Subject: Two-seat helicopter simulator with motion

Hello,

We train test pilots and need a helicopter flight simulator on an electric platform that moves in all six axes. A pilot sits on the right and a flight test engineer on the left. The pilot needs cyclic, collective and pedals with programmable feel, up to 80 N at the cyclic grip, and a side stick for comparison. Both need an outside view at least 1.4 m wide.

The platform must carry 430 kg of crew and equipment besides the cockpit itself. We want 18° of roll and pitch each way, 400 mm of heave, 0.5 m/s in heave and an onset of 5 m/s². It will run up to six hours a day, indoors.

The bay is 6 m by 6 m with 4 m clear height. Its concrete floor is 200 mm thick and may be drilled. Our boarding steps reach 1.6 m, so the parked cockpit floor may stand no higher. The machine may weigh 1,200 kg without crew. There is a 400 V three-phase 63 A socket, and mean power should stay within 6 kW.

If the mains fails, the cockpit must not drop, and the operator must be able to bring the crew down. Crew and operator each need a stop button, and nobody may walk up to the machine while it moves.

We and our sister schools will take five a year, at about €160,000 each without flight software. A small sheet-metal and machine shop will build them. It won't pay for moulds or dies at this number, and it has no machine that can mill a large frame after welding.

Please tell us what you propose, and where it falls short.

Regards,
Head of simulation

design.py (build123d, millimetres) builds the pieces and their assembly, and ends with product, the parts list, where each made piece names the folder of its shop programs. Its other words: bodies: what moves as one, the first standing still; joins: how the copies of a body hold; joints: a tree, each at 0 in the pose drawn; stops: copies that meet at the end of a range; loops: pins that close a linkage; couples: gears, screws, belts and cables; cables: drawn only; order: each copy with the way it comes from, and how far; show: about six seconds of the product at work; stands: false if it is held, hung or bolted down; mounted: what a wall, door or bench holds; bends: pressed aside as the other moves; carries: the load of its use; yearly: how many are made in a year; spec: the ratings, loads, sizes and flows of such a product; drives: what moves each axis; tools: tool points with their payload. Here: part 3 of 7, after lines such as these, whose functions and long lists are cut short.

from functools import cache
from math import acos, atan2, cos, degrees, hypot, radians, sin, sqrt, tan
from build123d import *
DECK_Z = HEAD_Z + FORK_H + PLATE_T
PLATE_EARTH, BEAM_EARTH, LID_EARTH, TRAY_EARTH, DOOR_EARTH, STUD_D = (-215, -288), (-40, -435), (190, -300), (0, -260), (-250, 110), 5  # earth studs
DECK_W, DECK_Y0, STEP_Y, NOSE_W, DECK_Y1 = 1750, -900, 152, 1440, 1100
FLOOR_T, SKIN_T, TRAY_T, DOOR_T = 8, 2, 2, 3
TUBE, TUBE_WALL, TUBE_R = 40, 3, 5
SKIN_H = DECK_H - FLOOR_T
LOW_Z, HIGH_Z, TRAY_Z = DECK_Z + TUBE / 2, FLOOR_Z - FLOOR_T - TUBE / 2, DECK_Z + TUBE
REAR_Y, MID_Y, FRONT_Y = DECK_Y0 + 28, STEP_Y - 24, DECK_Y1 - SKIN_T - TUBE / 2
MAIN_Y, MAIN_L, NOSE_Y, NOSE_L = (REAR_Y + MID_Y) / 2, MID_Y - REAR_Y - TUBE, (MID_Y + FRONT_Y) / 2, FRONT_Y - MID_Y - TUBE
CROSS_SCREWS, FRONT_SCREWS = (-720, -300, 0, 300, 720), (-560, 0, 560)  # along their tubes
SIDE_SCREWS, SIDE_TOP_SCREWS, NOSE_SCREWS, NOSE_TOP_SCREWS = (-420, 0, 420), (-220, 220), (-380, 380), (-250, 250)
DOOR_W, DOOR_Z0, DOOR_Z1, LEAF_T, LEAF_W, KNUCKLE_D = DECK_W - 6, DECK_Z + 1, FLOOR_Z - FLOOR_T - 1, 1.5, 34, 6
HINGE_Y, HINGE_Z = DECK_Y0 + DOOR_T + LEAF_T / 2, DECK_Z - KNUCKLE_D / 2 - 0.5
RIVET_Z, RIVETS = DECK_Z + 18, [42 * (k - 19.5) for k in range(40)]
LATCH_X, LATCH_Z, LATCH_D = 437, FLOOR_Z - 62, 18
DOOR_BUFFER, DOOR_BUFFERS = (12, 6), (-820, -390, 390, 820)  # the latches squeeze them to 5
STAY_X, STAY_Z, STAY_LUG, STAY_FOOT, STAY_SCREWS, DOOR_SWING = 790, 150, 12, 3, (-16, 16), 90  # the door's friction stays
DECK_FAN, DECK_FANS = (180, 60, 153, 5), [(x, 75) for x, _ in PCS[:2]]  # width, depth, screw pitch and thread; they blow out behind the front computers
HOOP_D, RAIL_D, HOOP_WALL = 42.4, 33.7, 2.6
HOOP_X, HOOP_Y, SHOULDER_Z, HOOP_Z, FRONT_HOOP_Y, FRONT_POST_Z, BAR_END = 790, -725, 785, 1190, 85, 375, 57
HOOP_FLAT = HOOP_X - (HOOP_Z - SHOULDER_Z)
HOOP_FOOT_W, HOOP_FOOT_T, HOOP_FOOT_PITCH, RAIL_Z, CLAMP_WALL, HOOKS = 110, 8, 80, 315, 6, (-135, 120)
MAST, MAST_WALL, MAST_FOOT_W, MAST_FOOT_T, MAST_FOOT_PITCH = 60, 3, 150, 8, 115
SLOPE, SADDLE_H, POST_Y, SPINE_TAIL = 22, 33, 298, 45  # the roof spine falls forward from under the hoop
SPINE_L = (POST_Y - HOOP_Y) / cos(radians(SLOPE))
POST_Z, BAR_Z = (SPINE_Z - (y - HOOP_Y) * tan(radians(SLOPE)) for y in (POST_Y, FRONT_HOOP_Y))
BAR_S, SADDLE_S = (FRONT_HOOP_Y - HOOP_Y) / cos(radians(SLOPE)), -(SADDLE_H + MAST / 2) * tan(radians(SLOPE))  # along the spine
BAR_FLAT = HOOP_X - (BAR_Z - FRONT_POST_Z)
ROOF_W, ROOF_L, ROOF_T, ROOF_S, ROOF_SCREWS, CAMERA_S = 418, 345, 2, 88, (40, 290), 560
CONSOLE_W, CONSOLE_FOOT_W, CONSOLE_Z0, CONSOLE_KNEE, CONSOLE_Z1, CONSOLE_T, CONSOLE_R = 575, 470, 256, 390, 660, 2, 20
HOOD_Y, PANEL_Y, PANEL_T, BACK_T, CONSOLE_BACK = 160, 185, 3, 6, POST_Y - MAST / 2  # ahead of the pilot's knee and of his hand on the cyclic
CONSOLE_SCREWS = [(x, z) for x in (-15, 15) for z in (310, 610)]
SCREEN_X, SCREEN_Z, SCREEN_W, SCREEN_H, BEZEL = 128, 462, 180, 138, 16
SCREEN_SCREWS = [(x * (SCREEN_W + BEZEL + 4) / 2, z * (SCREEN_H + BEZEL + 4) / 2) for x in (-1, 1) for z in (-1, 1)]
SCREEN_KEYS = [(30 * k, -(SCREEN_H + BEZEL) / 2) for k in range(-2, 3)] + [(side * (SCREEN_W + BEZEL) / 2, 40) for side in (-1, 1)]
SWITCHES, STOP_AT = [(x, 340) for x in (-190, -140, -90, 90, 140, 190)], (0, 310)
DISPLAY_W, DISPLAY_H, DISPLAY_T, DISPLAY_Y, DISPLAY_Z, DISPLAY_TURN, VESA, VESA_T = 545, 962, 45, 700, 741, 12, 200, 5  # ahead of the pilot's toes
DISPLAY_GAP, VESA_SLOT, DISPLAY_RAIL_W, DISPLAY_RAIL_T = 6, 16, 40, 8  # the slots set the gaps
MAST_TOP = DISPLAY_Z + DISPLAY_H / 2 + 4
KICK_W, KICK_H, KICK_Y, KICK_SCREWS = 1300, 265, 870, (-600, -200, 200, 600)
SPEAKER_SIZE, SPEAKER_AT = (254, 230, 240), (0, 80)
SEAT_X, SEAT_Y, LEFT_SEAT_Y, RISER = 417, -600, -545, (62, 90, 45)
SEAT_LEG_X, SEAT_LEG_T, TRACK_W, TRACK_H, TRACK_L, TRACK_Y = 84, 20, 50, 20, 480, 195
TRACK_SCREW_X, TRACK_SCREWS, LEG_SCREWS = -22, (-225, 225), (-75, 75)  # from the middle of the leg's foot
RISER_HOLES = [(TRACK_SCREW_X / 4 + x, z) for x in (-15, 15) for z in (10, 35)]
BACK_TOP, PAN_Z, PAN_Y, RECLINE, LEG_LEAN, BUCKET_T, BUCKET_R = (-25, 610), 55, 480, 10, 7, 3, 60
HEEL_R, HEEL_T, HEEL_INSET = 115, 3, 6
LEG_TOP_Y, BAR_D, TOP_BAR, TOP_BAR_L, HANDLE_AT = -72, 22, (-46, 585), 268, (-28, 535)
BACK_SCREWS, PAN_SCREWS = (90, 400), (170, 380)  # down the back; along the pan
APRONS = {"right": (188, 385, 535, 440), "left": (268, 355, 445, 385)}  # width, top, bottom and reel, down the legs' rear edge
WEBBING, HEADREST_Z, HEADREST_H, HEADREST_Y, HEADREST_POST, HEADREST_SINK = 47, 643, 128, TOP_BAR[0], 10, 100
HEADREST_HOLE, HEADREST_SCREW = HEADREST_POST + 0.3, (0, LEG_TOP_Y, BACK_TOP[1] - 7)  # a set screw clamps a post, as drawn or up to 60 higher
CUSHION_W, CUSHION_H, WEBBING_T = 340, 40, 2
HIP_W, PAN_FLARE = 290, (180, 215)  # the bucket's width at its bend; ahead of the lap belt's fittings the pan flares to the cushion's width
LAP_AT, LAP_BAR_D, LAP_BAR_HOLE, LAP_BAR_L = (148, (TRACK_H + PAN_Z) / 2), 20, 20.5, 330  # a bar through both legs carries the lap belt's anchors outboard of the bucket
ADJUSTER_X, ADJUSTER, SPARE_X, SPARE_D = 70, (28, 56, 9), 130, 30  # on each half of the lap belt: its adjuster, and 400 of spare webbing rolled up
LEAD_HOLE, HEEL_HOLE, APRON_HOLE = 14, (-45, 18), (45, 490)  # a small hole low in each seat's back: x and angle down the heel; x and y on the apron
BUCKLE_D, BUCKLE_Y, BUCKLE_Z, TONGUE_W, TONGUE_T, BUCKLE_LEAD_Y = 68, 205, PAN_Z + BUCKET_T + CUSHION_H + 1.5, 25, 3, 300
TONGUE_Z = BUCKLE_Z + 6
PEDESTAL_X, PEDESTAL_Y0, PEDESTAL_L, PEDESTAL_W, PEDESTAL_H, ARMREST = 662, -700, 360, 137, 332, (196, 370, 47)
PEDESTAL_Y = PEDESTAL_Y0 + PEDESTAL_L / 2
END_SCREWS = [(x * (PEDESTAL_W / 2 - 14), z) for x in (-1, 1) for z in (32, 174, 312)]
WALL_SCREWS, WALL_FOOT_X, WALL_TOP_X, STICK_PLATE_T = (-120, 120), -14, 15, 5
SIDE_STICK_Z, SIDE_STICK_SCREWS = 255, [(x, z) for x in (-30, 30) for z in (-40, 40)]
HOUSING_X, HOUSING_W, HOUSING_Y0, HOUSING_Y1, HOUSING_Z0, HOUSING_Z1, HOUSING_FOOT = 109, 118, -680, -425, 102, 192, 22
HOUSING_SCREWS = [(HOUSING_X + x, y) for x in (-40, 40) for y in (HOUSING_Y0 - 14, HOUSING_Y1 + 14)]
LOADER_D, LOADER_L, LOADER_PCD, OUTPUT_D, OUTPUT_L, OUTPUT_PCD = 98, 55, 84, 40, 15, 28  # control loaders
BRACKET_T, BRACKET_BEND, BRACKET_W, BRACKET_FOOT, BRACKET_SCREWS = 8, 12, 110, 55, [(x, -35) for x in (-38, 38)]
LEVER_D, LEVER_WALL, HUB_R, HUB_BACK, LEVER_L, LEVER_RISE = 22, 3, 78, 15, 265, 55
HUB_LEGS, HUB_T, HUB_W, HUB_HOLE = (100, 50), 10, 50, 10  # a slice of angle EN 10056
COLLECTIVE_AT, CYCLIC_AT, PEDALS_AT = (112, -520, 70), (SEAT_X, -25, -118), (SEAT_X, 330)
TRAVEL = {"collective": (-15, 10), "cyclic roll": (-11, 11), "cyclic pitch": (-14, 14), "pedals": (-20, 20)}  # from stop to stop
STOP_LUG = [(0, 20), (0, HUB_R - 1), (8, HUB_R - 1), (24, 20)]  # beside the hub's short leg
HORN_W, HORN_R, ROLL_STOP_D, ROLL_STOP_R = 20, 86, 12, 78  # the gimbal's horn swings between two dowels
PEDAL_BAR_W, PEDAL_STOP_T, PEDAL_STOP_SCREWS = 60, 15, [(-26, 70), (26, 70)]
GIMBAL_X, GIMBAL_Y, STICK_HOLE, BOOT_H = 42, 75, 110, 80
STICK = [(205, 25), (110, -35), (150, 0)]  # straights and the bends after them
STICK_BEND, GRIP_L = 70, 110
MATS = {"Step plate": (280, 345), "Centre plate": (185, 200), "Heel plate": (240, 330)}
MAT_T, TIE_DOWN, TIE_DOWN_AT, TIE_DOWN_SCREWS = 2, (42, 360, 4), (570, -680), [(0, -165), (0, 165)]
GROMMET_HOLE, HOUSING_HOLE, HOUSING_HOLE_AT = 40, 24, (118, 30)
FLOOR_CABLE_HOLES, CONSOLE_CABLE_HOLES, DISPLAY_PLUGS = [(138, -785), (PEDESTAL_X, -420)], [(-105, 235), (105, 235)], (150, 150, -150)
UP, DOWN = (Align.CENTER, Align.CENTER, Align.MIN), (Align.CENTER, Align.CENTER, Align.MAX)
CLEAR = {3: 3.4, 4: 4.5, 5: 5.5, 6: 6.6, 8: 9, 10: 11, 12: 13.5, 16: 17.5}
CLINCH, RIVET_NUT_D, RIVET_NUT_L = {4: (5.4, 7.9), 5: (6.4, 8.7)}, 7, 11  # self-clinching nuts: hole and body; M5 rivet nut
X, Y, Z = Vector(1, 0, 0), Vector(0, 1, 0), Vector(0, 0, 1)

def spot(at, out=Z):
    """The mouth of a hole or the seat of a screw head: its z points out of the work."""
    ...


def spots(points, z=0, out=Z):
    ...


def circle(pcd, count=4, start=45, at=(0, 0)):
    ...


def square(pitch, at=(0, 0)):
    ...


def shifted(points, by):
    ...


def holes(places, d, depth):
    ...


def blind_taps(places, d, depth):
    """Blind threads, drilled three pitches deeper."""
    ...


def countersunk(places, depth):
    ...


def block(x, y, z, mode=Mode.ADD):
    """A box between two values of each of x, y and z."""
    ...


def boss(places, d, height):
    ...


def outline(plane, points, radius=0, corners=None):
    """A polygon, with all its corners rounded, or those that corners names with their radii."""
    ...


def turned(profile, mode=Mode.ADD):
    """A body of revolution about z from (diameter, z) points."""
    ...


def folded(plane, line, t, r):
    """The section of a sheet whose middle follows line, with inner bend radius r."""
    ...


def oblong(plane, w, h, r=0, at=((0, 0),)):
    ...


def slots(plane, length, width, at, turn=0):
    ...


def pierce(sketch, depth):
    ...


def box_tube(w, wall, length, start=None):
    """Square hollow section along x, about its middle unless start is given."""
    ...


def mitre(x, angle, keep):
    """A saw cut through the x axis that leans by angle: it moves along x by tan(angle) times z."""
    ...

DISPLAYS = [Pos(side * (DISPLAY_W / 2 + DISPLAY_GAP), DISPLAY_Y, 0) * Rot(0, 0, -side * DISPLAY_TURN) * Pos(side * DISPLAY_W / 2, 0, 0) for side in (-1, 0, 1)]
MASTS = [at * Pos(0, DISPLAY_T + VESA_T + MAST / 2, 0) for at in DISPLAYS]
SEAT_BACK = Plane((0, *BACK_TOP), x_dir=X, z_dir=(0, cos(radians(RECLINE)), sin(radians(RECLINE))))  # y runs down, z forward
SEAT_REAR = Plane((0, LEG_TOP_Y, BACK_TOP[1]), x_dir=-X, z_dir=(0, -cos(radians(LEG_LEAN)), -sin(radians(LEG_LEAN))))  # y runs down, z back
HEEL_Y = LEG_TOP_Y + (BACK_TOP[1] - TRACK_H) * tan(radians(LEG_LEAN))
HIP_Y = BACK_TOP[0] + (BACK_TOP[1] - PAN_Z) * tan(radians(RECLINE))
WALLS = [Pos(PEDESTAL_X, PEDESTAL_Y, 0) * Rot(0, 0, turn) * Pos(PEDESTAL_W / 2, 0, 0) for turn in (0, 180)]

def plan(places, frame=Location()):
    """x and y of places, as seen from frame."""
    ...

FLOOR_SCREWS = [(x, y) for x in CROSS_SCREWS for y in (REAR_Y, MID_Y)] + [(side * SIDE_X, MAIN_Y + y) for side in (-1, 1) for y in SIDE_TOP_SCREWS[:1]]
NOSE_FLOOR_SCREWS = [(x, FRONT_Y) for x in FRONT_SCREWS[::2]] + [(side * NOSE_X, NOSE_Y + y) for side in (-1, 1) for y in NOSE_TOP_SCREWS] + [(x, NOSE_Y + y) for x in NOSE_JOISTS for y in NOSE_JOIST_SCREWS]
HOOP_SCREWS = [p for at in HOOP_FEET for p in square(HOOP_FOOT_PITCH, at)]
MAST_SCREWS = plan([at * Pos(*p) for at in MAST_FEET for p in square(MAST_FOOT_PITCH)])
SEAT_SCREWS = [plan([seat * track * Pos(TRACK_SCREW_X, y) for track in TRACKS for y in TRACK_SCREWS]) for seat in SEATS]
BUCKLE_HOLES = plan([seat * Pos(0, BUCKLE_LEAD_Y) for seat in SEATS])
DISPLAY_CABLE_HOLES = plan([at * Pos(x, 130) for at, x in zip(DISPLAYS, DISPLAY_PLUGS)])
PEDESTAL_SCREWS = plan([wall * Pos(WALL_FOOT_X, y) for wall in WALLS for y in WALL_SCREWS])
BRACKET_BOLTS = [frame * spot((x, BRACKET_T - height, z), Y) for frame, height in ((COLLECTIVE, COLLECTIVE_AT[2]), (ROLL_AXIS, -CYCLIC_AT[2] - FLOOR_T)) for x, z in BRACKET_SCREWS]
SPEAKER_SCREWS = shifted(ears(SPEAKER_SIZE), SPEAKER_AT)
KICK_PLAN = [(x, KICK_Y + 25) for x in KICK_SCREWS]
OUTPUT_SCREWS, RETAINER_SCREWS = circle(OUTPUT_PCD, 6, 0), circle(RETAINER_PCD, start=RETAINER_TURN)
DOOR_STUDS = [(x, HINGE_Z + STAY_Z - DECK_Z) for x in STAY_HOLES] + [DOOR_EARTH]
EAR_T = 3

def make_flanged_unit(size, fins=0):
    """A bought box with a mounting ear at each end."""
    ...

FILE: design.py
@cache
def make_main_floor():
    with BuildPart() as part:
        extrude(oblong(Plane.XY, DECK_W, STEP_Y - DECK_Y0, 3, [(0, (DECK_Y0 + STEP_Y) / 2)]), -FLOOR_T)
        countersunk(spots(FLOOR_SCREWS), FLOOR_T)
        holes(spots(HOOP_SCREWS + SEAT_SCREWS[0] + SEAT_SCREWS[1]), 8, FLOOR_T)
        holes(spots(PEDESTAL_SCREWS + HOUSING_SCREWS + SPEAKER_SCREWS + shifted(TIE_DOWN_SCREWS, TIE_DOWN_AT)), 5, FLOOR_T)
        holes(spots(plan(BRACKET_BOLTS)), 6, FLOOR_T)
        holes(spots([CYCLIC_AT[:2]]), STICK_HOLE, FLOOR_T)
        holes(spots(FLOOR_CABLE_HOLES + BUCKLE_HOLES), GROMMET_HOLE, FLOOR_T)
    return part.part


@cache
def make_nose_floor():
    with BuildPart() as part:
        extrude(oblong(Plane.XY, NOSE_W, DECK_Y1 - STEP_Y - 1, 3, [(0, (DECK_Y1 + STEP_Y + 1) / 2)]), -FLOOR_T)
        countersunk(spots(NOSE_FLOOR_SCREWS + circle(LOADER_PCD, at=PEDALS_AT)), FLOOR_T)
        holes(spots(MAST_SCREWS + shifted(PEDAL_STOP_SCREWS, PEDALS_AT)), 8, FLOOR_T)
        holes(spots(KICK_PLAN), 5, FLOOR_T)
        holes(spots([PEDALS_AT]), OUTPUT_D + 4, FLOOR_T)
        holes(spots(CONSOLE_CABLE_HOLES + DISPLAY_CABLE_HOLES), GROMMET_HOLE, FLOOR_T)
    return part.part


SKIN_HOLES = [spot((x / 2, y0 + y, z * (HIGH_Z - LOW_Z) / 2), X) for x, y0, ys in ((DECK_W, MAIN_Y, SIDE_SCREWS), (NOSE_W, NOSE_Y, NOSE_SCREWS)) for y in ys for z in (-1, 1)]
FRONT_SKIN_HOLES = [(x, z * (HIGH_Z - LOW_Z) / 2) for x in FRONT_SCREWS for z in (-1, 1)]
DECK_FAN_SCREWS = [p for at in DECK_FANS for p in square(DECK_FAN[2], at)]


@cache
def make_side_skin():
    x0, x1, y = (DECK_W - SKIN_T) / 2, (NOSE_W - SKIN_T) / 2, STEP_Y - SKIN_T / 2
    with BuildPart() as part:
        extrude(folded(Plane.XY, [(x0, DECK_Y0), (x0, y), (x1, y), (x1, DECK_Y1)], SKIN_T, SKIN_T), SKIN_H / 2, both=True)
        holes(SKIN_HOLES, CLEAR[5], SKIN_T)
    return part.part


@cache
def make_front_skin():
    """With the grilles that the deck's fans blow out through."""
    with BuildPart() as part:
        extrude(oblong(Plane.XY, NOSE_W - 2 * SKIN_T - 1, SKIN_H, 2), SKIN_T)
        holes(spots(FRONT_SKIN_HOLES, SKIN_T), CLEAR[5], SKIN_T)
        for k in range(-9, 10):
            pierce(slots(Plane.XY, round(2 * sqrt((DECK_FAN[0] / 2 - 4) ** 2 - (9 * k) ** 2)), 6, shifted(DECK_FANS, (0, 9 * k))), SKIN_T)
        holes(spots(DECK_FAN_SCREWS, SKIN_T), CLEAR[5], SKIN_T)
    return part.part


@cache
def make_rear_door():
    """Drops down on a riveted piano hinge; y is the height."""
    with BuildPart() as part:
        extrude(oblong(Plane.XY, DOOR_W, DOOR_Z1 - DOOR_Z0, 2, [(0, (DOOR_Z0 + DOOR_Z1) / 2 - DECK_Z)]), -DOOR_T)
        holes(spots([(x, RIVET_Z - DECK_Z) for x in RIVETS]), 4.1, DOOR_T)
        holes(spots([(side * LATCH_X, LATCH_Z - DECK_Z) for side in (-1, 1)]), LATCH_D + 0.2, DOOR_T)
        holes(spots(DOOR_STUDS), STUD_D, DOOR_T)
    return part.part


HINGE_L, KNUCKLES = DOOR_W - 40, 11


def hinge_leaf(fixed):
    """One leaf of the piano hinge, about its pin along x; the fixed leaf carries the pin."""
    step, gap = HINGE_L / KNUCKLES, 0 if fixed else 0.2
    with BuildPart() as part:
        if fixed:
            block((-HINGE_L / 2, HINGE_L / 2), (0, LEAF_W), (DECK_Z - HINGE_Z - LEAF_T, DECK_Z - HINGE_Z))
            holes(spots([(x, REAR_Y - HINGE_Y) for x in CROSS_SCREWS], DECK_Z - HINGE_Z), CLEAR[5], LEAF_T)
        else:
            block((-HINGE_L / 2, HINGE_L / 2), (-LEAF_T / 2, LEAF_T / 2), (0, LEAF_W))
            holes([spot((x, LEAF_T / 2, RIVET_Z - HINGE_Z), Y) for x in RIVETS], 4.1, LEAF_T)
        starts = [k * step - HINGE_L / 2 for k in range(KNUCKLES)]
        holes([spot((x - gap, 0, 0), -X) for x in starts[fixed::2]], KNUCKLE_D + 2, step + 2 * gap)
        boss([spot((x + gap, 0, 0), X) for x in starts[not fixed::2]], KNUCKLE_D, step - 2 * gap)
        boss([spot((-HINGE_L / 2, 0, 0), X)], 3, HINGE_L) if fixed else holes([spot((-HINGE_L / 2, 0, 0), -X)], 3.1, HINGE_L)
    return part.part


STAY_TOP = Vector(0, REAR_Y, HIGH_Z - TUBE / 2 - STAY_LUG)  # the stays' pivots, on the deck and on the shut door
STAY_END = Vector(0, DECK_Y0 + DOOR_T + STAY_LUG, HINGE_Z + STAY_Z)
STAY_L = (STAY_END - STAY_TOP).length
STAY_STROKE = (Vector(0, HINGE_Y, HINGE_Z) + (STAY_END - (0, HINGE_Y, HINGE_Z)).rotate(Axis.X, DOOR_SWING) - STAY_TOP).length - STAY_L
STAY_TUBE_L = STAY_L - 20
STAY_COLLAR = STAY_TUBE_L - 4 - STAY_STROKE  # its face that meets the tube's lip


@cache
def make_stay_bracket():
    with BuildPart() as part:
        extrude(oblong(Plane.XY, 46, 16, 3), STAY_FOOT)
        for x in (-5.5, 3):
            extrude(slots(Plane.YZ.offset(x), STAY_LUG + 6, 12, [(0, STAY_LUG / 2 + 3)], 90), 2.5)
        boss([spot((-5, 0, STAY_LUG), X)], 5, 10)
        holes(spots([(x, 0) for x in STAY_SCREWS], STAY_FOOT), CLEAR[5], STAY_FOOT)
    return part.part


def stay_eye(z, toward):
    extrude(slots(Plane.YZ, 20, 10, [(0, z + toward * 5)], 90), 2.9, both=True)
    holes([spot((3, 0, z), X)], 5.1, 6)


@cache
def make_stay_tube():
    """From the deck's pivot along z."""
    with BuildPart() as part:
        turned([(0, 12), (12, 12), (12, STAY_TUBE_L), (6.1, STAY_TUBE_L), (6.1, STAY_TUBE_L - 4), (9.1, STAY_TUBE_L - 4), (9.1, STAY_COLLAR - 8.1), (0, STAY_COLLAR - 8.1)])
        stay_eye(0, 1)
    return part.part


@cache
def make_stay_rod():
    with BuildPart() as part:
        turned([(0, STAY_COLLAR - 8), (9, STAY_COLLAR - 8), (9, STAY_COLLAR), (6, STAY_COLLAR), (6, STAY_L - 10), (0, STAY_L - 10)])
        stay_eye(STAY_L, -1)
    return part.part


LATCH_GRIP = REAR_Y + TUBE / 2 - DECK_Y0


@cache
def make_latch_body():
    with BuildPart() as part:
        turned([(10.1, -18), (LATCH_D, -18), (LATCH_D, 0), (28, 0), (26, 4), (10.1, 4)])
    return part.part


@cache
def make_latch_wing():
    """Wing and spindle of a quarter-turn latch, with a square for the cam."""
    with BuildPart() as part:
        with BuildSketch(Plane.XY.offset(4.2)):
            Ellipse(32, 10)
        extrude(amount=16)
        boss([Pos(0, 0, -LATCH_GRIP)], 10, LATCH_GRIP + 6)
        extrude(oblong(Plane.XY.offset(-LATCH_GRIP), 7, 7), -4)
        holes([spot((0, 0, -LATCH_GRIP - 4), -Z)], 4, 12)
    return part.part


@cache
def make_latch_cam():
    """Catches behind the deck's top tube."""
    with BuildPart() as part:
        extrude(slots(Plane.XY.offset(-LATCH_GRIP), 44, 14, [(0, 15)], 90), -4)
        pierce(oblong(Plane.XY.offset(-LATCH_GRIP), 7, 7), 4)
    return part.part


@cache
def make_door_buffer():
    with BuildPart() as part:
        turned([(0, 0), (DOOR_BUFFER[0], 0), (DOOR_BUFFER[0] - 1, DOOR_BUFFER[1]), (0, DOOR_BUFFER[1])])
    return part.part


# ================================================================ hoops, rails and roof
def round_tube(d, length, start=0, end=0):
    """Tube along x from 0, with mitres that lean toward its middle on the -z side."""
    with BuildPart() as part:
        with BuildSketch(Plane.YZ.offset(-d)):
            Circle(d / 2)
            Circle(d / 2 - HOOP_WALL, mode=Mode.SUBTRACT)
        extrude(amount=length + 2 * d)
        mitre(0, -start, Keep.TOP)
        mitre(length, end, Keep.BOTTOM)
    return part.part


KNEE = 22.5
RAIL_START, RAIL_L_FREE = HOOP_D / 2 + CLAMP_WALL, FRONT_HOOP_Y - HOOP_Y - (HOOP_D + RAIL_D) / 2 - 2 * CLAMP_WALL


@cache
def make_hoop_post():
    return round_tube(HOOP_D, SHOULDER_Z - HOOP_FOOT_T, end=KNEE)


@cache
def make_hoop_shoulder():
    return round_tube(HOOP_D, (HOOP_Z - SHOULDER_Z) * sqrt(2), KNEE, KNEE)


@cache
def make_hoop_top():
    return round_tube(HOOP_D, 2 * HOOP_FLAT, KNEE, KNEE)


@cache
def make_front_post():
    return round_tube(RAIL_D, FRONT_POST_Z - HOOP_FOOT_T, end=KNEE)


@cache
def make_rail_post():
    return round_tube(RAIL_D, FRONT_POST_Z - HOOP_FOOT_T)


@cache
def make_front_shoulder():
    return round_tube(RAIL_D, (BAR_Z - FRONT_POST_Z) * sqrt(2), KNEE, KNEE)


@cache
def make_front_bar():
    return round_tube(RAIL_D, BAR_FLAT + BAR_END, KNEE)


@cache
def make_side_rail():
    return round_tube(RAIL_D, RAIL_L_FREE)


def foot_plate(width, thick, pitch):
    with BuildPart() as part:
        extrude(oblong(Plane.XY, width, width, 8), thick)
        holes(spots(square(pitch), thick), CLEAR[8], thick)
        holes(spots([(0, 0)], thick), 14, thick)  # vents the welded tube
    return part.part


@cache
def make_hoop_foot():
    return foot_plate(HOOP_FOOT_W, HOOP_FOOT_T, HOOP_FOOT_PITCH)


@cache
def make_mast_foot():
    return foot_plate(MAST_FOOT_W, MAST_FOOT_T, MAST_FOOT_PITCH)


def clamp_screws(d):
    return [(side * (d / 2 + CLAMP_WALL + 7), 0) for side in (-1, 1)]


@cache
def make_clamp_half(d, kind):
    """Half of a tube clamp about the y axis: the "strap" lies at +z; a rail's "socket" or a flat "saddle" at -z."""
    way = 1 if kind == "strap" else -1
    with BuildPart() as part:
        boss([spot((0, -20, 0), Y)], d + 2 * CLAMP_WALL, 40)
        block((-d, d), (-20, 20), (way * 0.5, -way * d), Mode.SUBTRACT)
        block((-d / 2 - 20, d / 2 + 20), (-10, 10), (way * 0.5, way * (8.5 if kind == "strap" else 14)))
        if kind == "socket":
            boss([spot((0, 0, -8), -Z)], RAIL_D + 5, d / 2 + CLAMP_WALL + 27)
            holes([spot((0, 0, -d / 2 - CLAMP_WALL - 35), -Z)], RAIL_D, 35)
        if kind == "saddle":
            block((-20, 20), (-20, 20), (-8, -SADDLE_H))
            holes([spot((0, 0, -SADDLE_H), -Z)], 8, 12)
        holes([spot((0, 21, 0), Y)], d, 42)
        holes(spots(clamp_screws(d), 15), CLEAR[6] if kind == "strap" else 6, 30)
    return part.part


@cache
def make_headset_hook():
    """Orange webbing loop with a snap hook, about the hoop's top tube."""
    with BuildPart() as part:
        boss([spot((-14, 0, 0), X)], HOOP_D + 5, 28)
        block((-12, 12), (-3, 3), (-HOOP_D / 2, -52))
        with Locations(Pos(0, 0, -70) * Rot(90, 0, 0)):
            Torus(19, 2)
        holes([spot((15, 0, 0), X)], HOOP_D, 30)
    return part.part


SPINE_MITRE = (90 - SLOPE) / 2


@cache
def make_centre_post():
    """Carries the console and the roof spine; +z faces forward."""
    high = POST_Z - MAST_FOOT_T
    with BuildPart() as part:
        box_tube(MAST, MAST_WALL, high + MAST, 0)
        mitre(high, SPINE_MITRE, Keep.BOTTOM)
        seats = [(z - MAST_FOOT_T, x) for x, z in CONSOLE_SCREWS]
        holes(spots(seats, -MAST / 2, -Z), CLEAR[6], MAST_WALL)
        holes(spots(seats, MAST / 2), 14, MAST_WALL)  # the screws pass the front wall and clamp only the rear one
    return part.part

@cache
def make_roof_spine():
    with BuildPart() as part:
        box_tube(MAST, MAST_WALL, SPINE_L + SPINE_TAIL + MAST, -SPINE_TAIL + SADDLE_S)
        mitre(SPINE_L, SPINE_MITRE, Keep.BOTTOM)
        holes([spot((BAR_S, MAST / 2, 0), Y)], 34, MAST)
        holes(spots([(SADDLE_S, 0)], MAST / 2), CLEAR[8], MAST_WALL)
        holes(spots([(SADDLE_S, 0)], -MAST / 2, -Z), 16, MAST_WALL)
        holes(spots([(ROOF_S + s, 0) for s in ROOF_SCREWS], MAST / 2), RIVET_NUT_D, MAST_WALL)
        holes([spot((CAMERA_S, -MAST / 2, 0), -Y)], RIVET_NUT_D, MAST_WALL)
    return part.part


@cache
def make_roof_panel():
    """Perforated sun shade: half an ellipse, made of three arcs."""
    def half_width(x):
        return ROOF_W / 2 * sqrt(1 - (x / ROOF_L) ** 2)

    flank, tip = [(x, half_width(x)) for x in (0, 0.5 * ROOF_L, 0.87 * ROOF_L)], (ROOF_L, 0)
    rows = [(x, y) for x in range(22, ROOF_L - 30, 24) for y in (-168, -112, -56, 56, 112, 168) if abs(y) + 34 < half_width(x + 6)]
    with BuildPart() as part:
        with BuildSketch():
            with BuildLine():
                for side in (-1, 1):
                    ThreePointArc(*[(x, side * y) for x, y in flank])
                ThreePointArc(flank[2], tip, (flank[2][0], -flank[2][1]))
                Line((0, -ROOF_W / 2), (0, ROOF_W / 2))
            make_face()
        extrude(amount=ROOF_T, dir=Z)
        pierce(slots(Plane.XY, 46, 7, rows, 90), ROOF_T)
        holes(spots([(s, 0) for s in ROOF_SCREWS], ROOF_T), CLEAR[5], ROOF_T)
    return part.part


@cache
def make_camera():
    """Cockpit camera on a stem with an M5 stud."""
    with BuildPart() as part:
        turned([(0, -12), (5, -12), (5, 0), (24, 0), (24, 6), (12, 10), (12, 36), (0, 36)])
        extrude(oblong(Plane.XY.offset(34), 70, 48, 8), 42)
        boss([spot((0, 0, 55), -X)], 30, 52)
    return part.part


# ================================================================ console and displays
def console_shape(inset):
    x0, x1 = CONSOLE_FOOT_W / 2, CONSOLE_W / 2
    lean = atan2(x1 - x0, CONSOLE_KNEE - CONSOLE_Z0)
    right = [(x0 - inset / cos(lean), CONSOLE_Z0), (x1 - inset, CONSOLE_KNEE + inset * tan(lean / 2)), (x1 - inset, CONSOLE_Z1 - inset)]
    return right + [(-x, z) for x, z in right[::-1]]


def console_wall(thick):
    extrude(outline(Plane.XY, console_shape(CONSOLE_T), corners=dict.fromkeys(range(1, 5), CONSOLE_R)), -thick)


@cache
def make_console_hood():
    with BuildPart() as part:
        extrude(folded(Plane.XZ.offset(-CONSOLE_BACK), console_shape(CONSOLE_T / 2), CONSOLE_T, CONSOLE_R), CONSOLE_BACK - HOOD_Y)
    return part.part


@cache
def make_instrument_panel():
    screens = [(side * SCREEN_X, SCREEN_Z) for side in (-1, 1)]
    with BuildPart() as part:
        console_wall(PANEL_T)
        pierce(oblong(Plane.XY, SCREEN_W + 2, SCREEN_H + 2, 2, screens), PANEL_T)
        holes(spots([p for at in screens for p in shifted(SCREEN_SCREWS, at)]), CLINCH[4][0], PANEL_T)
        holes(spots(SWITCHES), 12.2, PANEL_T)
        holes(spots([STOP_AT]), 22.3, PANEL_T)
    return part.part


@cache
def make_console_back():
    with BuildPart() as part:
        console_wall(BACK_T)
        holes(spots(CONSOLE_SCREWS), 6, BACK_T)
    return part.part


@cache
def make_screen_case():
    with BuildPart() as part:
        extrude(oblong(Plane.XY, SCREEN_W + 2 * BEZEL, SCREEN_H + 2 * BEZEL, 5), 5)
        extrude(oblong(Plane.XY, SCREEN_W, SCREEN_H, 2), -55)
        extrude(oblong(Plane.XY.offset(3), SCREEN_W, SCREEN_H), 2, mode=Mode.SUBTRACT)
        holes(spots(SCREEN_SCREWS, 5), CLEAR[4], 5)
        boss(spots(SCREEN_KEYS, 5), 8, 2)
    return part.part


@cache
def make_slab(length, width, thick, r=0):
    with BuildPart() as part:
        extrude(oblong(Plane.XY, length, width, r), thick)
    return part.part


@cache
def make_display_case():
    """43 inch display standing upright; z = 0 is its front."""
    with BuildPart() as part:
        Box(DISPLAY_W, DISPLAY_H, 16, align=DOWN)
        extrude(oblong(Plane.XY.offset(-16), DISPLAY_W - 110, DISPLAY_H - 180, 25), 16 - DISPLAY_T)
        Box(DISPLAY_W - 16, DISPLAY_H - 20, 2, align=DOWN, mode=Mode.SUBTRACT)
        holes(spots(square(VESA), -DISPLAY_T, -Z), 6, 14)  # VESA 200 x 200
    return part.part


@cache
def make_display_mast():
    with BuildPart() as part:
        box_tube(MAST, MAST_WALL, MAST_TOP - MAST_FOOT_T, 0)
    return part.part


@cache
def make_display_plate():
    """VESA 200 x 200."""
    with BuildPart() as part:
        extrude(oblong(Plane.XY, VESA + 40, VESA + 40, 10), -VESA_T)
        pierce(slots(Plane.XY, VESA_SLOT, CLEAR[6], square(VESA)), VESA_T)
    return part.part


@cache
def make_display_rail():
    """Runs along the displays' tops and ties the three masts together, by a tab on each."""
    reach, back = DISPLAY_W / 2 + 12, DISPLAY_T + VESA_T + MAST
    ends = [(DISPLAYS[0], -reach), (DISPLAYS[1], -DISPLAY_W / 2 - DISPLAY_GAP), (DISPLAYS[1], DISPLAY_W / 2 + DISPLAY_GAP), (DISPLAYS[2], reach)]
    edge = [(at, x, DISPLAY_RAIL_W - 10) for at, x in ends]
    tabs = [[(at, -MAST / 2, DISPLAY_RAIL_W - 10), (at, -MAST / 2, back), (at, MAST / 2, back), (at, MAST / 2, DISPLAY_RAIL_W - 10)] for at in DISPLAYS]
    rim = [edge[0], *tabs[0], edge[1], *tabs[1], edge[2], *tabs[2], edge[3], *[(at, x, -10) for at, x in ends[::-1]]]
    with BuildPart() as part:
        extrude(outline(Plane.XY, plan([at * Pos(x, y) for at, x, y in rim]), TUBE_R), DISPLAY_RAIL_T)
        holes(spots(plan(MASTS), DISPLAY_RAIL_T), 14, DISPLAY_RAIL_T)  # vents the welded tubes
    return part.part


@cache
def make_kick_panel():
    with BuildPart() as part:
        extrude(folded(Plane.YZ, [(SKIN_T / 2, KICK_H), (SKIN_T / 2, SKIN_T / 2), (40, SKIN_T / 2)], SKIN_T, SKIN_T), KICK_W / 2, both=True)
        holes(spots(shifted(KICK_PLAN, (0, -KICK_Y)), SKIN_T), CLEAR[5], SKIN_T)
    return part.part


@cache
def make_loudspeaker():
    with BuildPart() as part:
        add(make_flanged_unit(SPEAKER_SIZE))
        holes([spot((-55, -SPEAKER_SIZE[1] / 2, 144), -Y)], 92, 90)
    return part.part


@cache
def make_tie_down_track():
    with BuildPart() as part:
        extrude(oblong(Plane.XY, *TIE_DOWN[:2], 4), TIE_DOWN[2])
        holes(spots([(0, 25.4 * k) for k in range(-5, 6)], TIE_DOWN[2]), 18, TIE_DOWN[2])
        holes(spots(TIE_DOWN_SCREWS, TIE_DOWN[2]), CLEAR[5], TIE_DOWN[2])
    return part.part


@cache
def make_step_plate():
    return make_slab(*MATS["Step plate"], MAT_T, 8)


@cache
def make_centre_plate():
    return make_slab(*MATS["Centre plate"], MAT_T, 8)


@cache
def make_heel_plate():
    return make_slab(*MATS["Heel plate"], MAT_T, 8)


# ================================================================ seats; the origin is on the floor under the back
def apron_screws(seat):
    _, top, bottom, _ = APRONS[seat]
    return [(side * SEAT_LEG_X, y) for side in (-1, 1) for y in (top + 14, bottom - 14)]


def seat_leg(seat, heel):
    """Side frame in the yz plane: an upright that leans back, and a foot under the pan."""
    shape = [(HEEL_Y, TRACK_H), (PAN_Y - 55, TRACK_H), (PAN_Y - 40, PAN_Z), (HIP_Y, PAN_Z), BACK_TOP, (LEG_TOP_Y, BACK_TOP[1])]
    with BuildPart() as part:
        extrude(outline(Plane.YZ, shape, corners={0: heel, 1: 10, 2: 8, 3: BUCKET_R, 4: 4, 5: 4}), SEAT_LEG_T / 2, both=True)
        holes([spot((SEAT_LEG_T / 2, *TOP_BAR), X)], BAR_D, SEAT_LEG_T)
        holes([spot((SEAT_LEG_T / 2, *HANDLE_AT), X)], 6, SEAT_LEG_T)
        blind_taps(spots([(0, TRACK_Y + y) for y in LEG_SCREWS], TRACK_H, -Z), 8, 17)
        blind_taps([SEAT_BACK.location * Pos(0, s) for s in BACK_SCREWS] + spots([(0, y) for y in PAN_SCREWS], PAN_Z), 6, 12)
        blind_taps([SEAT_REAR.location * Pos(0, y) for _, y in apron_screws(seat)[:2]], 5, 12)
        holes([spot((0, HEADREST_Y, BACK_TOP[1]))], HEADREST_HOLE, HEADREST_SINK)
        holes([spot(HEADREST_SCREW, -Y)], 5, HEADREST_Y - HEADREST_SCREW[1])
        holes([spot((SEAT_LEG_T / 2, *LAP_AT), X)], LAP_BAR_HOLE, SEAT_LEG_T)
        holes([spot((0, LAP_AT[0], TRACK_H), -Z)], 6, LAP_AT[1] - TRACK_H)
    return part.part


@cache
def make_pilot_seat_leg():
    return seat_leg("right", 25)


@cache
def make_engineer_seat_leg():
    return seat_leg("left", HEEL_R)


@cache
def make_seat_heel():
    """Curved web between the legs of the engineer's seat."""
    inset, lean = HEEL_INSET + HEEL_T / 2, tan(radians(LEG_LEAN))
    y, z = HEEL_Y + inset / cos(radians(LEG_LEAN)) - inset * lean, TRACK_H + inset
    centre = Pos(HEEL_HOLE[0], HEEL_Y + HEEL_R * tan(radians(45 - LEG_LEAN / 2)), TRACK_H + HEEL_R)
    with BuildPart() as part:
        extrude(folded(Plane.YZ, [(y - 125 * lean, z + 125), (y, z), (y + 130, z)], HEEL_T, HEEL_R - HEEL_INSET - HEEL_T), SEAT_LEG_X - SEAT_LEG_T / 2, both=True)
        holes([centre * Rot(90 + HEEL_HOLE[1], 0, 0) * Pos(0, 0, HEEL_R)], LEAD_HOLE, 2 * inset)
    return part.part


@cache
def make_seat_track():
    with BuildPart() as part:
        with Locations((TRACK_SCREW_X / 2, 0)):
            Box(TRACK_W, TRACK_L, TRACK_H, align=UP)
        holes(spots([(TRACK_SCREW_X, y) for y in TRACK_SCREWS] + [(0, y) for y in LEG_SCREWS], TRACK_H), CLEAR[8], TRACK_H)
        holes(spots([(0, y) for y in LEG_SCREWS], 0, -Z), 14, 10)
    return part.part


@cache
def make_seat_riser():
    with BuildPart() as part:
        with Locations((TRACK_SCREW_X / 4, 0)):
            Box(*RISER, align=UP)
        holes([Pos(TRACK_SCREW_X, 0, RISER[2])], CLEAR[8], RISER[2])
        holes([spot((x, -RISER[1] / 2, z), -Y) for x, z in RISER_HOLES], CLEAR[6], 12)
    return part.part


@cache
def make_seat_bar():
    with BuildPart() as part:
        with BuildSketch(Plane.YZ):
            Circle(BAR_D / 2)
        extrude(amount=TOP_BAR_L / 2, both=True)
        holes(spots([(side * SEAT_LEG_X, 0) for side in (-1, 1)], BAR_D / 2), HEADREST_POST + 0.5, BAR_D)
    return part.part


@cache
def make_lap_bar():
    """Through both legs of a seat, under the pan, and kept there by a set screw in each."""
    with BuildPart() as part:
        with BuildSketch(Plane.YZ):
            Circle(LAP_BAR_D / 2)
        extrude(amount=LAP_BAR_L / 2, both=True)
        blind_taps([spot(way * LAP_BAR_L / 2, way) for way in (X, -X)], 10, 22)
    return part.part


BUCKET_SCREWS = [at for side in (-1, 1) for at in [SEAT_BACK.location * Pos(side * SEAT_LEG_X, s, BUCKET_T) for s in BACK_SCREWS] + spots([(side * SEAT_LEG_X, y) for y in PAN_SCREWS], PAN_Z + BUCKET_T)]


@cache
def make_seat_bucket():
    half = BUCKET_T / 2
    top = tuple(SEAT_BACK.from_local_coords((0, 5, half)))[1:]
    hip = (top[0] + (top[1] - PAN_Z - half) * tan(radians(RECLINE)), PAN_Z + half)
    with BuildPart() as part:
        extrude(folded(Plane.YZ, [top, hip, (PAN_FLARE[1], PAN_Z + half)], BUCKET_T, BUCKET_R), HIP_W / 2, both=True)
        edge = [(HIP_W / 2, PAN_FLARE[0]), (CUSHION_W / 2, PAN_FLARE[1]), (CUSHION_W / 2, PAN_Y)]
        extrude(outline(Plane.XY.offset(PAN_Z), edge + [(-x, y) for x, y in edge[::-1]], corners=dict.fromkeys((1, 2, 3, 4), 35)), BUCKET_T)
        for side in (-1, 1):
            pierce(outline(SEAT_BACK, [(side * 102, 0), (side * 150, 0), (side * 150, 375), (side * 102, 345)], corners={3: 15}), 2 * BUCKET_T)
        holes(BUCKET_SCREWS, CLEAR[6], BUCKET_T)
    return part.part


REEL_SCREWS = {"left": [(-38, 36), (38, 36)], "right": [(-62, 0), (62, 0)]}


def seat_apron(seat):
    """Ties the two legs together and carries the harness reel; y runs down."""
    width, top, bottom, reel = APRONS[seat]
    with BuildPart() as part:
        extrude(oblong(Plane.XY, width, bottom - top, 8, [(0, (top + bottom) / 2)]), 4)
        holes(spots(apron_screws(seat), 4), CLEAR[5], 4)
        holes(spots(shifted(REEL_SCREWS[seat], (0, reel)), 4), CLINCH[5][0], 4)
        if seat == "right":
            holes(spots([APRON_HOLE], 4), LEAD_HOLE, 4)
    return part.part


@cache
def make_pilot_seat_apron():
    return seat_apron("right")


@cache
def make_engineer_seat_apron():
    return seat_apron("left")


REEL_D, REEL_AXIS, SPOOL_D, TWIN_X = 44, 26, 24, 38  # the engineer's reel has a spool for each strap


@cache
def make_harness_reel():
    with BuildPart() as part:
        extrude(oblong(Plane.XY, 138, 30, 4), EAR_T)
        boss([spot((-52, 0, REEL_AXIS), X)], SPOOL_D, 104)
        boss([spot((x, 0, REEL_AXIS), X) for x in (-52, 25)], REEL_D, 27)
        boss([spot((x, 0, REEL_AXIS), X) for x in (-52, 44)], REEL_D + 6, 8)
        holes(spots(REEL_SCREWS["right"], EAR_T), CLEAR[5], EAR_T)
    return part.part


@cache
def make_twin_reel():
    cheek, span = 10, WEBBING / 2 + 1.5
    reach = TWIN_X + span + cheek
    with BuildPart() as part:
        extrude(oblong(Plane.XY, 2 * reach + 4, 60, 4, [(0, 15)]), EAR_T)
        boss([spot((-reach, 0, REEL_AXIS), X)], SPOOL_D, 2 * reach)
        boss([spot((side * TWIN_X + x, 0, REEL_AXIS), X) for side in (-1, 1) for x in (-span - cheek, span)], REEL_D + 6, cheek)
        holes(spots(REEL_SCREWS["left"], EAR_T), CLEAR[5], EAR_T)
    return part.part


CUSHION_T = 42


@cache
def make_harness(seat):
    """Two shoulder straps in a V: up from the reel, over the back and down the cushion to the tongue in the lap belt's buckle."""
    axis, reel = (SEAT_REAR.from_local_coords((0, APRONS[seat][3], 4 + REEL_AXIS + out)) for out in (0, REEL_D / 2 - 1.5))
    over = BACK_TOP[1] + 8
    path = [tuple(p)[1:] for p in (reel, reel - SEAT_REAR.y_dir * 20, Vector(0, LEG_TOP_Y, over), Vector(0, BACK_TOP[0] + CUSHION_T + 6, over),
                                   SEAT_BACK.from_local_coords((0, 440, BUCKET_T + CUSHION_T + 3)), *[Vector(0, BUCKLE_Y - y, TONGUE_Z + TONGUE_T + WEBBING_T / 2) for y in (75, 40)])]
    crotch, half = reel.Z + 70, WEBBING / 2
    vee = [(-half, 0), (half, 0), (half, crotch - 40), (WEBBING + 29, over + 5), (29, over + 5), (0, crotch + 60), (-29, over + 5), (-WEBBING - 29, over + 5), (-half, crotch - 40)]
    spools = [axis]
    if seat == "left":
        between, low, high = SEAT_LEG_X - SEAT_LEG_T / 2, reel.Z - 30, reel.Z + 30
        right = [(half, 0), (half, TONGUE_Z + 10), (TWIN_X + half, low), (TWIN_X + half, high), (between, over + 5), (between - WEBBING, over + 5), (TWIN_X - half, high), (TWIN_X - half, low)]
        vee, spools = [*right, (0, TONGUE_Z + 55), *[(-x, z) for x, z in right[::-1]]], [axis + X * side * TWIN_X for side in (-1, 1)]
    with BuildPart() as part:
        extrude(folded(Plane.YZ, path, WEBBING_T, 10), 80, both=True)
        extrude(outline(Plane.XZ, vee), 200, both=True, mode=Mode.INTERSECT)
        boss([spot(at - X * half, X) for at in spools], REEL_D, WEBBING)
        holes([spot(at + X * half, X) for at in spools], SPOOL_D, WEBBING)
    return part.part


@cache
def make_lap_belt():
    """Lies buckled and drawn short on the cushion. Its cranked steel end fittings lean forward from the bar's ends and reach past the pan,
    so that the webbing meets no edge."""
    (y, z), half, eye = LAP_AT, WEBBING_T / 2, 14
    end, edge = LAP_BAR_L / 2 + half, CUSHION_W / 2 + half + 0.5
    right = [(end, z - eye), (end, z + 11), (edge, PAN_Z), (edge, BUCKLE_Z)]
    rear, front, shoulder = BUCKLE_Y - WEBBING / 2, BUCKLE_Y + WEBBING / 2, BUCKLE_Z - 8
    side = [(y - eye, z - eye), (y + eye, z - eye), (front, shoulder), (front, BUCKLE_Z + 2), (rear, BUCKLE_Z + 2), (rear, shoulder), (y - eye, z + eye)]
    with BuildPart() as part:
        extrude(folded(Plane.XZ, right + [(-x, h) for x, h in right[::-1]], WEBBING_T, 6), -PAN_Y)
        extrude(outline(Plane.YZ, side, corners={0: eye - 1}), CUSHION_W, both=True, mode=Mode.INTERSECT)
        for way in (-1, 1):
            extrude(oblong(Plane.XY.offset(BUCKLE_Z), *ADJUSTER[:2], 4, [(way * ADJUSTER_X, BUCKLE_Y)]), ADJUSTER[2])
            block((way * ADJUSTER_X, way * SPARE_X), (rear, front), (BUCKLE_Z, BUCKLE_Z + half + WEBBING_T))
            boss([spot((way * SPARE_X, rear, BUCKLE_Z + SPARE_D / 2), Y)], SPARE_D, WEBBING)
        boss([Pos(0, BUCKLE_Y, BUCKLE_Z)], BUCKLE_D, 15)
        block((-TONGUE_W / 2 - 0.1, TONGUE_W / 2 + 0.1), (BUCKLE_Y - BUCKLE_D / 2, BUCKLE_Y), (TONGUE_Z, TONGUE_Z + TONGUE_T + 0.1), Mode.SUBTRACT)
        holes([spot((end + half, y, z), X)], CLEAR[10], 2 * (end + half))
    return part.part


@cache
def make_harness_tongue():
    """Sewn to the shoulder straps."""
    eye, blade = WEBBING / 2 + 4, TONGUE_W / 2
    right = [(eye, -BUCKLE_D / 2 - 26), (eye, -BUCKLE_D / 2 - 1), (blade, -BUCKLE_D / 2 - 1), (blade, -1)]
    with BuildPart() as part:
        extrude(outline(Plane.XY, right + [(-x, y) for x, y in right[::-1]], 4), TONGUE_T)
        holes([Pos(0, -13, TONGUE_T)], 12, TONGUE_T)
    return part.part


@cache
def make_cushion(width, length, thick, screws):
    """Upholstered foam, with pockets over the screw heads."""
    with BuildPart() as part:
        extrude(oblong(Plane.XY, width, length, 35), thick)
        fillet(part.faces().sort_by(Axis.Z)[-1].edges(), 18)
        holes(spots([(side * SEAT_LEG_X, y) for side in (-1, 1) for y in screws], 0, -Z), 16, 5)
    return part.part


@cache
def make_headrest():
    """Open frame with three windows, on two posts; z = 0 is the top of the legs."""
    z0 = HEADREST_Z - BACK_TOP[1]
    z1, low, high = z0 + HEADREST_H, z0 + 16, z0 + HEADREST_H - 18
    with BuildPart() as part:
        extrude(outline(Plane.XZ, [(-110, z0), (110, z0), (103, z0 + 62), (76, z1), (-76, z1), (-103, z0 + 62)], corners={0: 12, 1: 12, 2: 90, 3: 26, 4: 26, 5: 90}), 20, both=True)
        fillet([e for face in part.faces().filter_by(Plane.XZ) for e in face.edges()], 7)
        pierce(oblong(Plane.XZ, 38, high - low, 11, [(0, (low + high) / 2)]), 21)
        for side in (-1, 1):
            pierce(outline(Plane.XZ, [(side * 36, low), (side * 88, low), (side * 66, high), (side * 36, high)], 11), 21)
        boss(spots([(side * SEAT_LEG_X, 0) for side in (-1, 1)], -HEADREST_SINK), HEADREST_POST, z0 + HEADREST_SINK + 3)
    return part.part


@cache
def make_seat_handle():
    """Wire grab loop on an M6 stud along z."""
    with BuildPart() as part:
        turned([(0, -12), (6, -12), (6, 0), (16, 0), (16, 16), (0, 16)])
        extrude(slots(Plane.YZ, 135, 20, [(-45, 16)]), 3, both=True)
        pierce(slots(Plane.YZ, 90, 9, [(-62, 16)]), 4)
    return part.part


# ================================================================ controls
@cache
def make_pedestal_wall():
    """One side of the side stick's pedestal; x = 0 is its outer face."""
    x, y, t = -SKIN_T / 2, PEDESTAL_L / 2 - 1.5 * SKIN_T, SKIN_T
    with BuildPart() as part:
        extrude(folded(Plane.XZ, [(-40, t / 2), (x, t / 2), (x, PEDESTAL_H - t / 2), (25, PEDESTAL_H - t / 2)], t, t), y - 30, both=True)
        extrude(folded(Plane.XY.offset(12), [(-24, -y), (x, -y), (x, y), (-24, y)], t, t), PEDESTAL_H - 20)
        holes(spots([(WALL_FOOT_X, s) for s in WALL_SCREWS], t) + spots([(WALL_TOP_X, s) for s in WALL_SCREWS], PEDESTAL_H), CLEAR[5], t)
        holes([spot((ex - PEDESTAL_W / 2, side * (y + t / 2), z), Y * side) for ex, z in END_SCREWS[3:] for side in (-1, 1)], CLINCH[4][0], t)
    return part.part


def pedestal_end(stick):
    t = STICK_PLATE_T if stick else SKIN_T
    with BuildPart() as part:
        extrude(oblong(Plane.XY, PEDESTAL_W, PEDESTAL_H - 22, 8, [(0, PEDESTAL_H / 2 + 7)]), t)
        holes(spots(END_SCREWS, t), CLEAR[4], t)
        if stick:
            holes(spots(shifted(SIDE_STICK_SCREWS, (0, SIDE_STICK_Z)), t), CLEAR[5], t)
            holes(spots([(0, SIDE_STICK_Z)], t), 20, t)
    return part.part


@cache
def make_pedestal_back():
    return pedestal_end(False)


@cache
def make_pedestal_front():
    return pedestal_end(True)


ARMREST_SCREWS = plan([wall * Pos(WALL_TOP_X, y) for wall in WALLS for y in WALL_SCREWS], Pos(PEDESTAL_X, PEDESTAL_Y))


@cache
def make_armrest():
    with BuildPart() as part:
        extrude(oblong(Plane.XY, *ARMREST[:2], 30), ARMREST[2])
        fillet(part.faces().sort_by(Axis.Z)[-1].edges(), 10)
        holes(spots(ARMREST_SCREWS, 0, -Z), 5, 14)
    return part.part


STICK_PIVOT = (0, 60, 70)


@cache
def make_side_stick_base():
    """Active side stick; y = 0 is its mounting face."""
    with BuildPart() as part:
        extrude(oblong(Plane.XY.offset(-65), 90, 120, 6, [(0, 60)]), 140)
        with Locations(STICK_PIVOT):
            Sphere(18.1, mode=Mode.SUBTRACT)
        holes([spot((x, 0, z), -Y) for x, z in SIDE_STICK_SCREWS], 5, 12)
    return part.part


def grip_shape(z):
    turned([(0, z), (30, z), (36, z + 25), (36, z + 70), (30, z + 100), (0, z + 100)])
    extrude(oblong(Plane.XY.offset(z + 96), 44, 52, 12, [(0, 4)]), 40)
    boss(spots([(-10, 0), (10, 0)], z + 136), 10, 6)


@cache
def make_side_stick_grip():
    with BuildPart() as part:
        Sphere(18)
        Cylinder(7, 70, align=UP)
        grip_shape(66)
    return part.part


@cache
def make_grip():
    with BuildPart() as part:
        grip_shape(0)
        holes([spot((0, 0, 0), -Z)], LEVER_D + 0.1, GRIP_L - 20)
    return part.part


@cache
def make_loader():
    """Geared servo actuator; z = 0 is its mounting face."""
    with BuildPart() as part:
        Cylinder(LOADER_D / 2, LOADER_L, align=DOWN)
        chamfer(part.edges().sort_by(Axis.Z)[0], 4)
        holes([Pos()], OUTPUT_D + 0.1, 10)
        holes(spots(circle(LOADER_PCD)), 5, 12)
    return part.part


@cache
def make_loader_output():
    with BuildPart() as part:
        boss([Pos(0, 0, -10)], OUTPUT_D, OUTPUT_L + 10)
        holes(spots(OUTPUT_SCREWS, OUTPUT_L), 6, 14)
    return part.part


def loader_seat(z):
    holes([Pos(0, 0, z)], OUTPUT_D + 4, BRACKET_T)
    holes(spots(circle(LOADER_PCD), z), CLEAR[5], BRACKET_T)


def round_end(width, y):
    """Rounds a bracket's free end about the z axis, on the side of y."""
    with BuildSketch() as waste:
        with Locations((0, y * width / 2)):
            Rectangle(2 * width, width)
        Circle(width / 2, mode=Mode.SUBTRACT)
    pierce(waste.sketch, 2 * BRACKET_T)


def swung(points, angle):
    return [tuple(Vector(p).rotate(Axis.Z, angle))[:2] for p in points]


def stop_lugs(heading, travel):
    """Two lugs on a bracket, which the lever's hub meets at the ends of its travel."""
    for side, angle in zip((1, -1), travel):
        extrude(outline(Plane.XY, swung([(side * (HUB_W / 2 + x), y) for x, y in STOP_LUG], heading + angle), corners={1: 2, 2: 2}), BRACKET_T)


ROLL_STOPS = [swung([(side * (HORN_W + ROLL_STOP_D) / 2, -ROLL_STOP_R)], angle)[0] for side, angle in zip((-1, 1), TRAVEL["cyclic roll"])]


SIDEWAYS = Plane(origin=(0, 0, 0), x_dir=Y, z_dir=X)  # sections in y and z


def loader_bracket(height, lever):
    """Angle that holds a loader's axis at height over or under the floor, with the stops for a lever or for the gimbal."""
    t = BRACKET_T
    with BuildPart() as part:
        extrude(folded(SIDEWAYS, [(BRACKET_W / 2, t / 2), (t / 2 - height, t / 2), (t / 2 - height, -BRACKET_FOOT + 2)], t, BRACKET_BEND), BRACKET_W / 2, both=True)
        round_end(BRACKET_W, 1)
        if lever:
            stop_lugs(LEVER_RISE - 90, TRAVEL["collective"])
        else:
            holes(spots(ROLL_STOPS, t), ROLL_STOP_D, t)
        loader_seat(t)
        holes([spot((x, t - height, z), Y) for x, z in BRACKET_SCREWS], CLEAR[6], t)
    return part.part


@cache
def make_collective_bracket():
    return loader_bracket(COLLECTIVE_AT[2], True)


@cache
def make_cyclic_bracket():
    return loader_bracket(-CYCLIC_AT[2] - FLOOR_T, False)


@cache
def make_gimbal():
    """Joins the roll loader's output to the pitch loader's case."""
    t = BRACKET_T
    with BuildPart() as part:
        extrude(folded(SIDEWAYS, [(BRACKET_W / 2, t / 2), (t / 2 - GIMBAL_Y, t / 2), (t / 2 - GIMBAL_Y, GIMBAL_X + 28)], t, BRACKET_BEND), BRACKET_W / 2, both=True)
        round_end(BRACKET_W, 1)
        stop_lugs(-90, TRAVEL["cyclic pitch"])
        block((0, HORN_R), (-GIMBAL_Y, t - GIMBAL_Y), (GIMBAL_X - HORN_W / 2, GIMBAL_X + HORN_W / 2))
        loader_seat(t)
        holes([spot((x, t - GIMBAL_Y, z), Y) for z, x in shifted(OUTPUT_SCREWS, (GIMBAL_X, 0))], CLEAR[6], t)
    return part.part


@cache
def make_lever_hub():
    """Its long leg bolts to a loader's output, and the lever is welded on its short leg."""
    (long, short), t = HUB_LEGS, HUB_T
    with BuildPart() as part:
        extrude(outline(SIDEWAYS, [(0, 0), (long, 0), (long, t), (t, t), (t, short), (0, short)]), HUB_W / 2, both=True)
        holes(spots(shifted(OUTPUT_SCREWS, (0, HUB_R)), t), CLEAR[6], t)
        holes([spot((0, 0, HUB_T + HUB_BACK), -Y)], HUB_HOLE, t)  # for the grip's lead
    return part.part


@cache
def make_collective_lever():
    bore = LEVER_D - 2 * LEVER_WALL
    with BuildPart() as part:
        turned([(bore, 0), (LEVER_D, 0), (LEVER_D, LEVER_L), (bore, LEVER_L)])
    return part.part


@cache
def make_stick_boot():
    """Rubber bellows that closes the floor round the cyclic stick."""
    folds = [(STICK_HOLE + 8, 2), (STICK_HOLE - 4, 22), (STICK_HOLE - 36, 28), (STICK_HOLE - 42, 48), (LEVER_D + 20, 54), (LEVER_D + 4, BOOT_H)]
    with BuildPart() as part:
        turned([(STICK_HOLE + 4, 0), (STICK_HOLE + 28, 0), (STICK_HOLE + 28, 2), *folds, (LEVER_D + 0.2, BOOT_H), *[(d - 4, z - 1.5) for d, z in folds[-2:0:-1]]])
    return part.part


def stick_corners():
    """Corners of the cyclic stick's centre line in y and z; it bends back toward the pilot, then forward."""
    points, heading = [(0, 0)], 0
    for length, bend in STICK:
        points.append((points[-1][0] - length * sin(radians(heading)), points[-1][1] + length * cos(radians(heading))))
        heading += bend
    return points, heading


@cache
def make_cyclic_stick():
    with BuildPart() as part:
        with BuildLine(Plane.YZ) as path:
            FilletPolyline(*stick_corners()[0], radius=STICK_BEND)
        with BuildSketch():
            Circle(LEVER_D / 2)
            Circle(LEVER_D / 2 - LEVER_WALL, mode=Mode.SUBTRACT)
        sweep(path=path.wire())
    return part.part


@cache
def make_pedal_bar():
    """Rudder bar with two pedals folded up."""
    t = BRACKET_T
    with BuildPart() as part:
        block((-175, 175), (-PEDAL_BAR_W / 2, PEDAL_BAR_W / 2), (0, t))
        for x in (-175, 85):
            extrude(folded(Plane.YZ.offset(x), [(0, t / 2), (60, t / 2), (60 + 130 * cos(radians(60)), t / 2 + 130 * sin(radians(60)))], t, BRACKET_BEND), 90)
        holes(spots(OUTPUT_SCREWS, t), CLEAR[6], t)
    return part.part


@cache
def make_pedal_stop():
    """The rudder bar's front edge meets one of its two faces at each end of the travel."""
    right = [*swung([(x, PEDAL_BAR_W / 2) for x in (25, 75)], TRAVEL["pedals"][1]), (42, 88)]
    with BuildPart() as part:
        extrude(outline(Plane.XY, right + [(-x, y) for x, y in right[::-1]], 4), PEDAL_STOP_T)
        holes(spots(PEDAL_STOP_SCREWS, PEDAL_STOP_T), CLEAR[8], PEDAL_STOP_T)
    return part.part


HOUSING_SLOPE, LEVER_SLOT = atan2(HOUSING_Z1 - HOUSING_Z0, HOUSING_Y1 - HOUSING_Y0), LEVER_D + 8
HOUSING_TOP = Plane((0, HOUSING_Y0, HOUSING_Z0), x_dir=X, z_dir=(0, -sin(HOUSING_SLOPE), cos(HOUSING_SLOPE)))
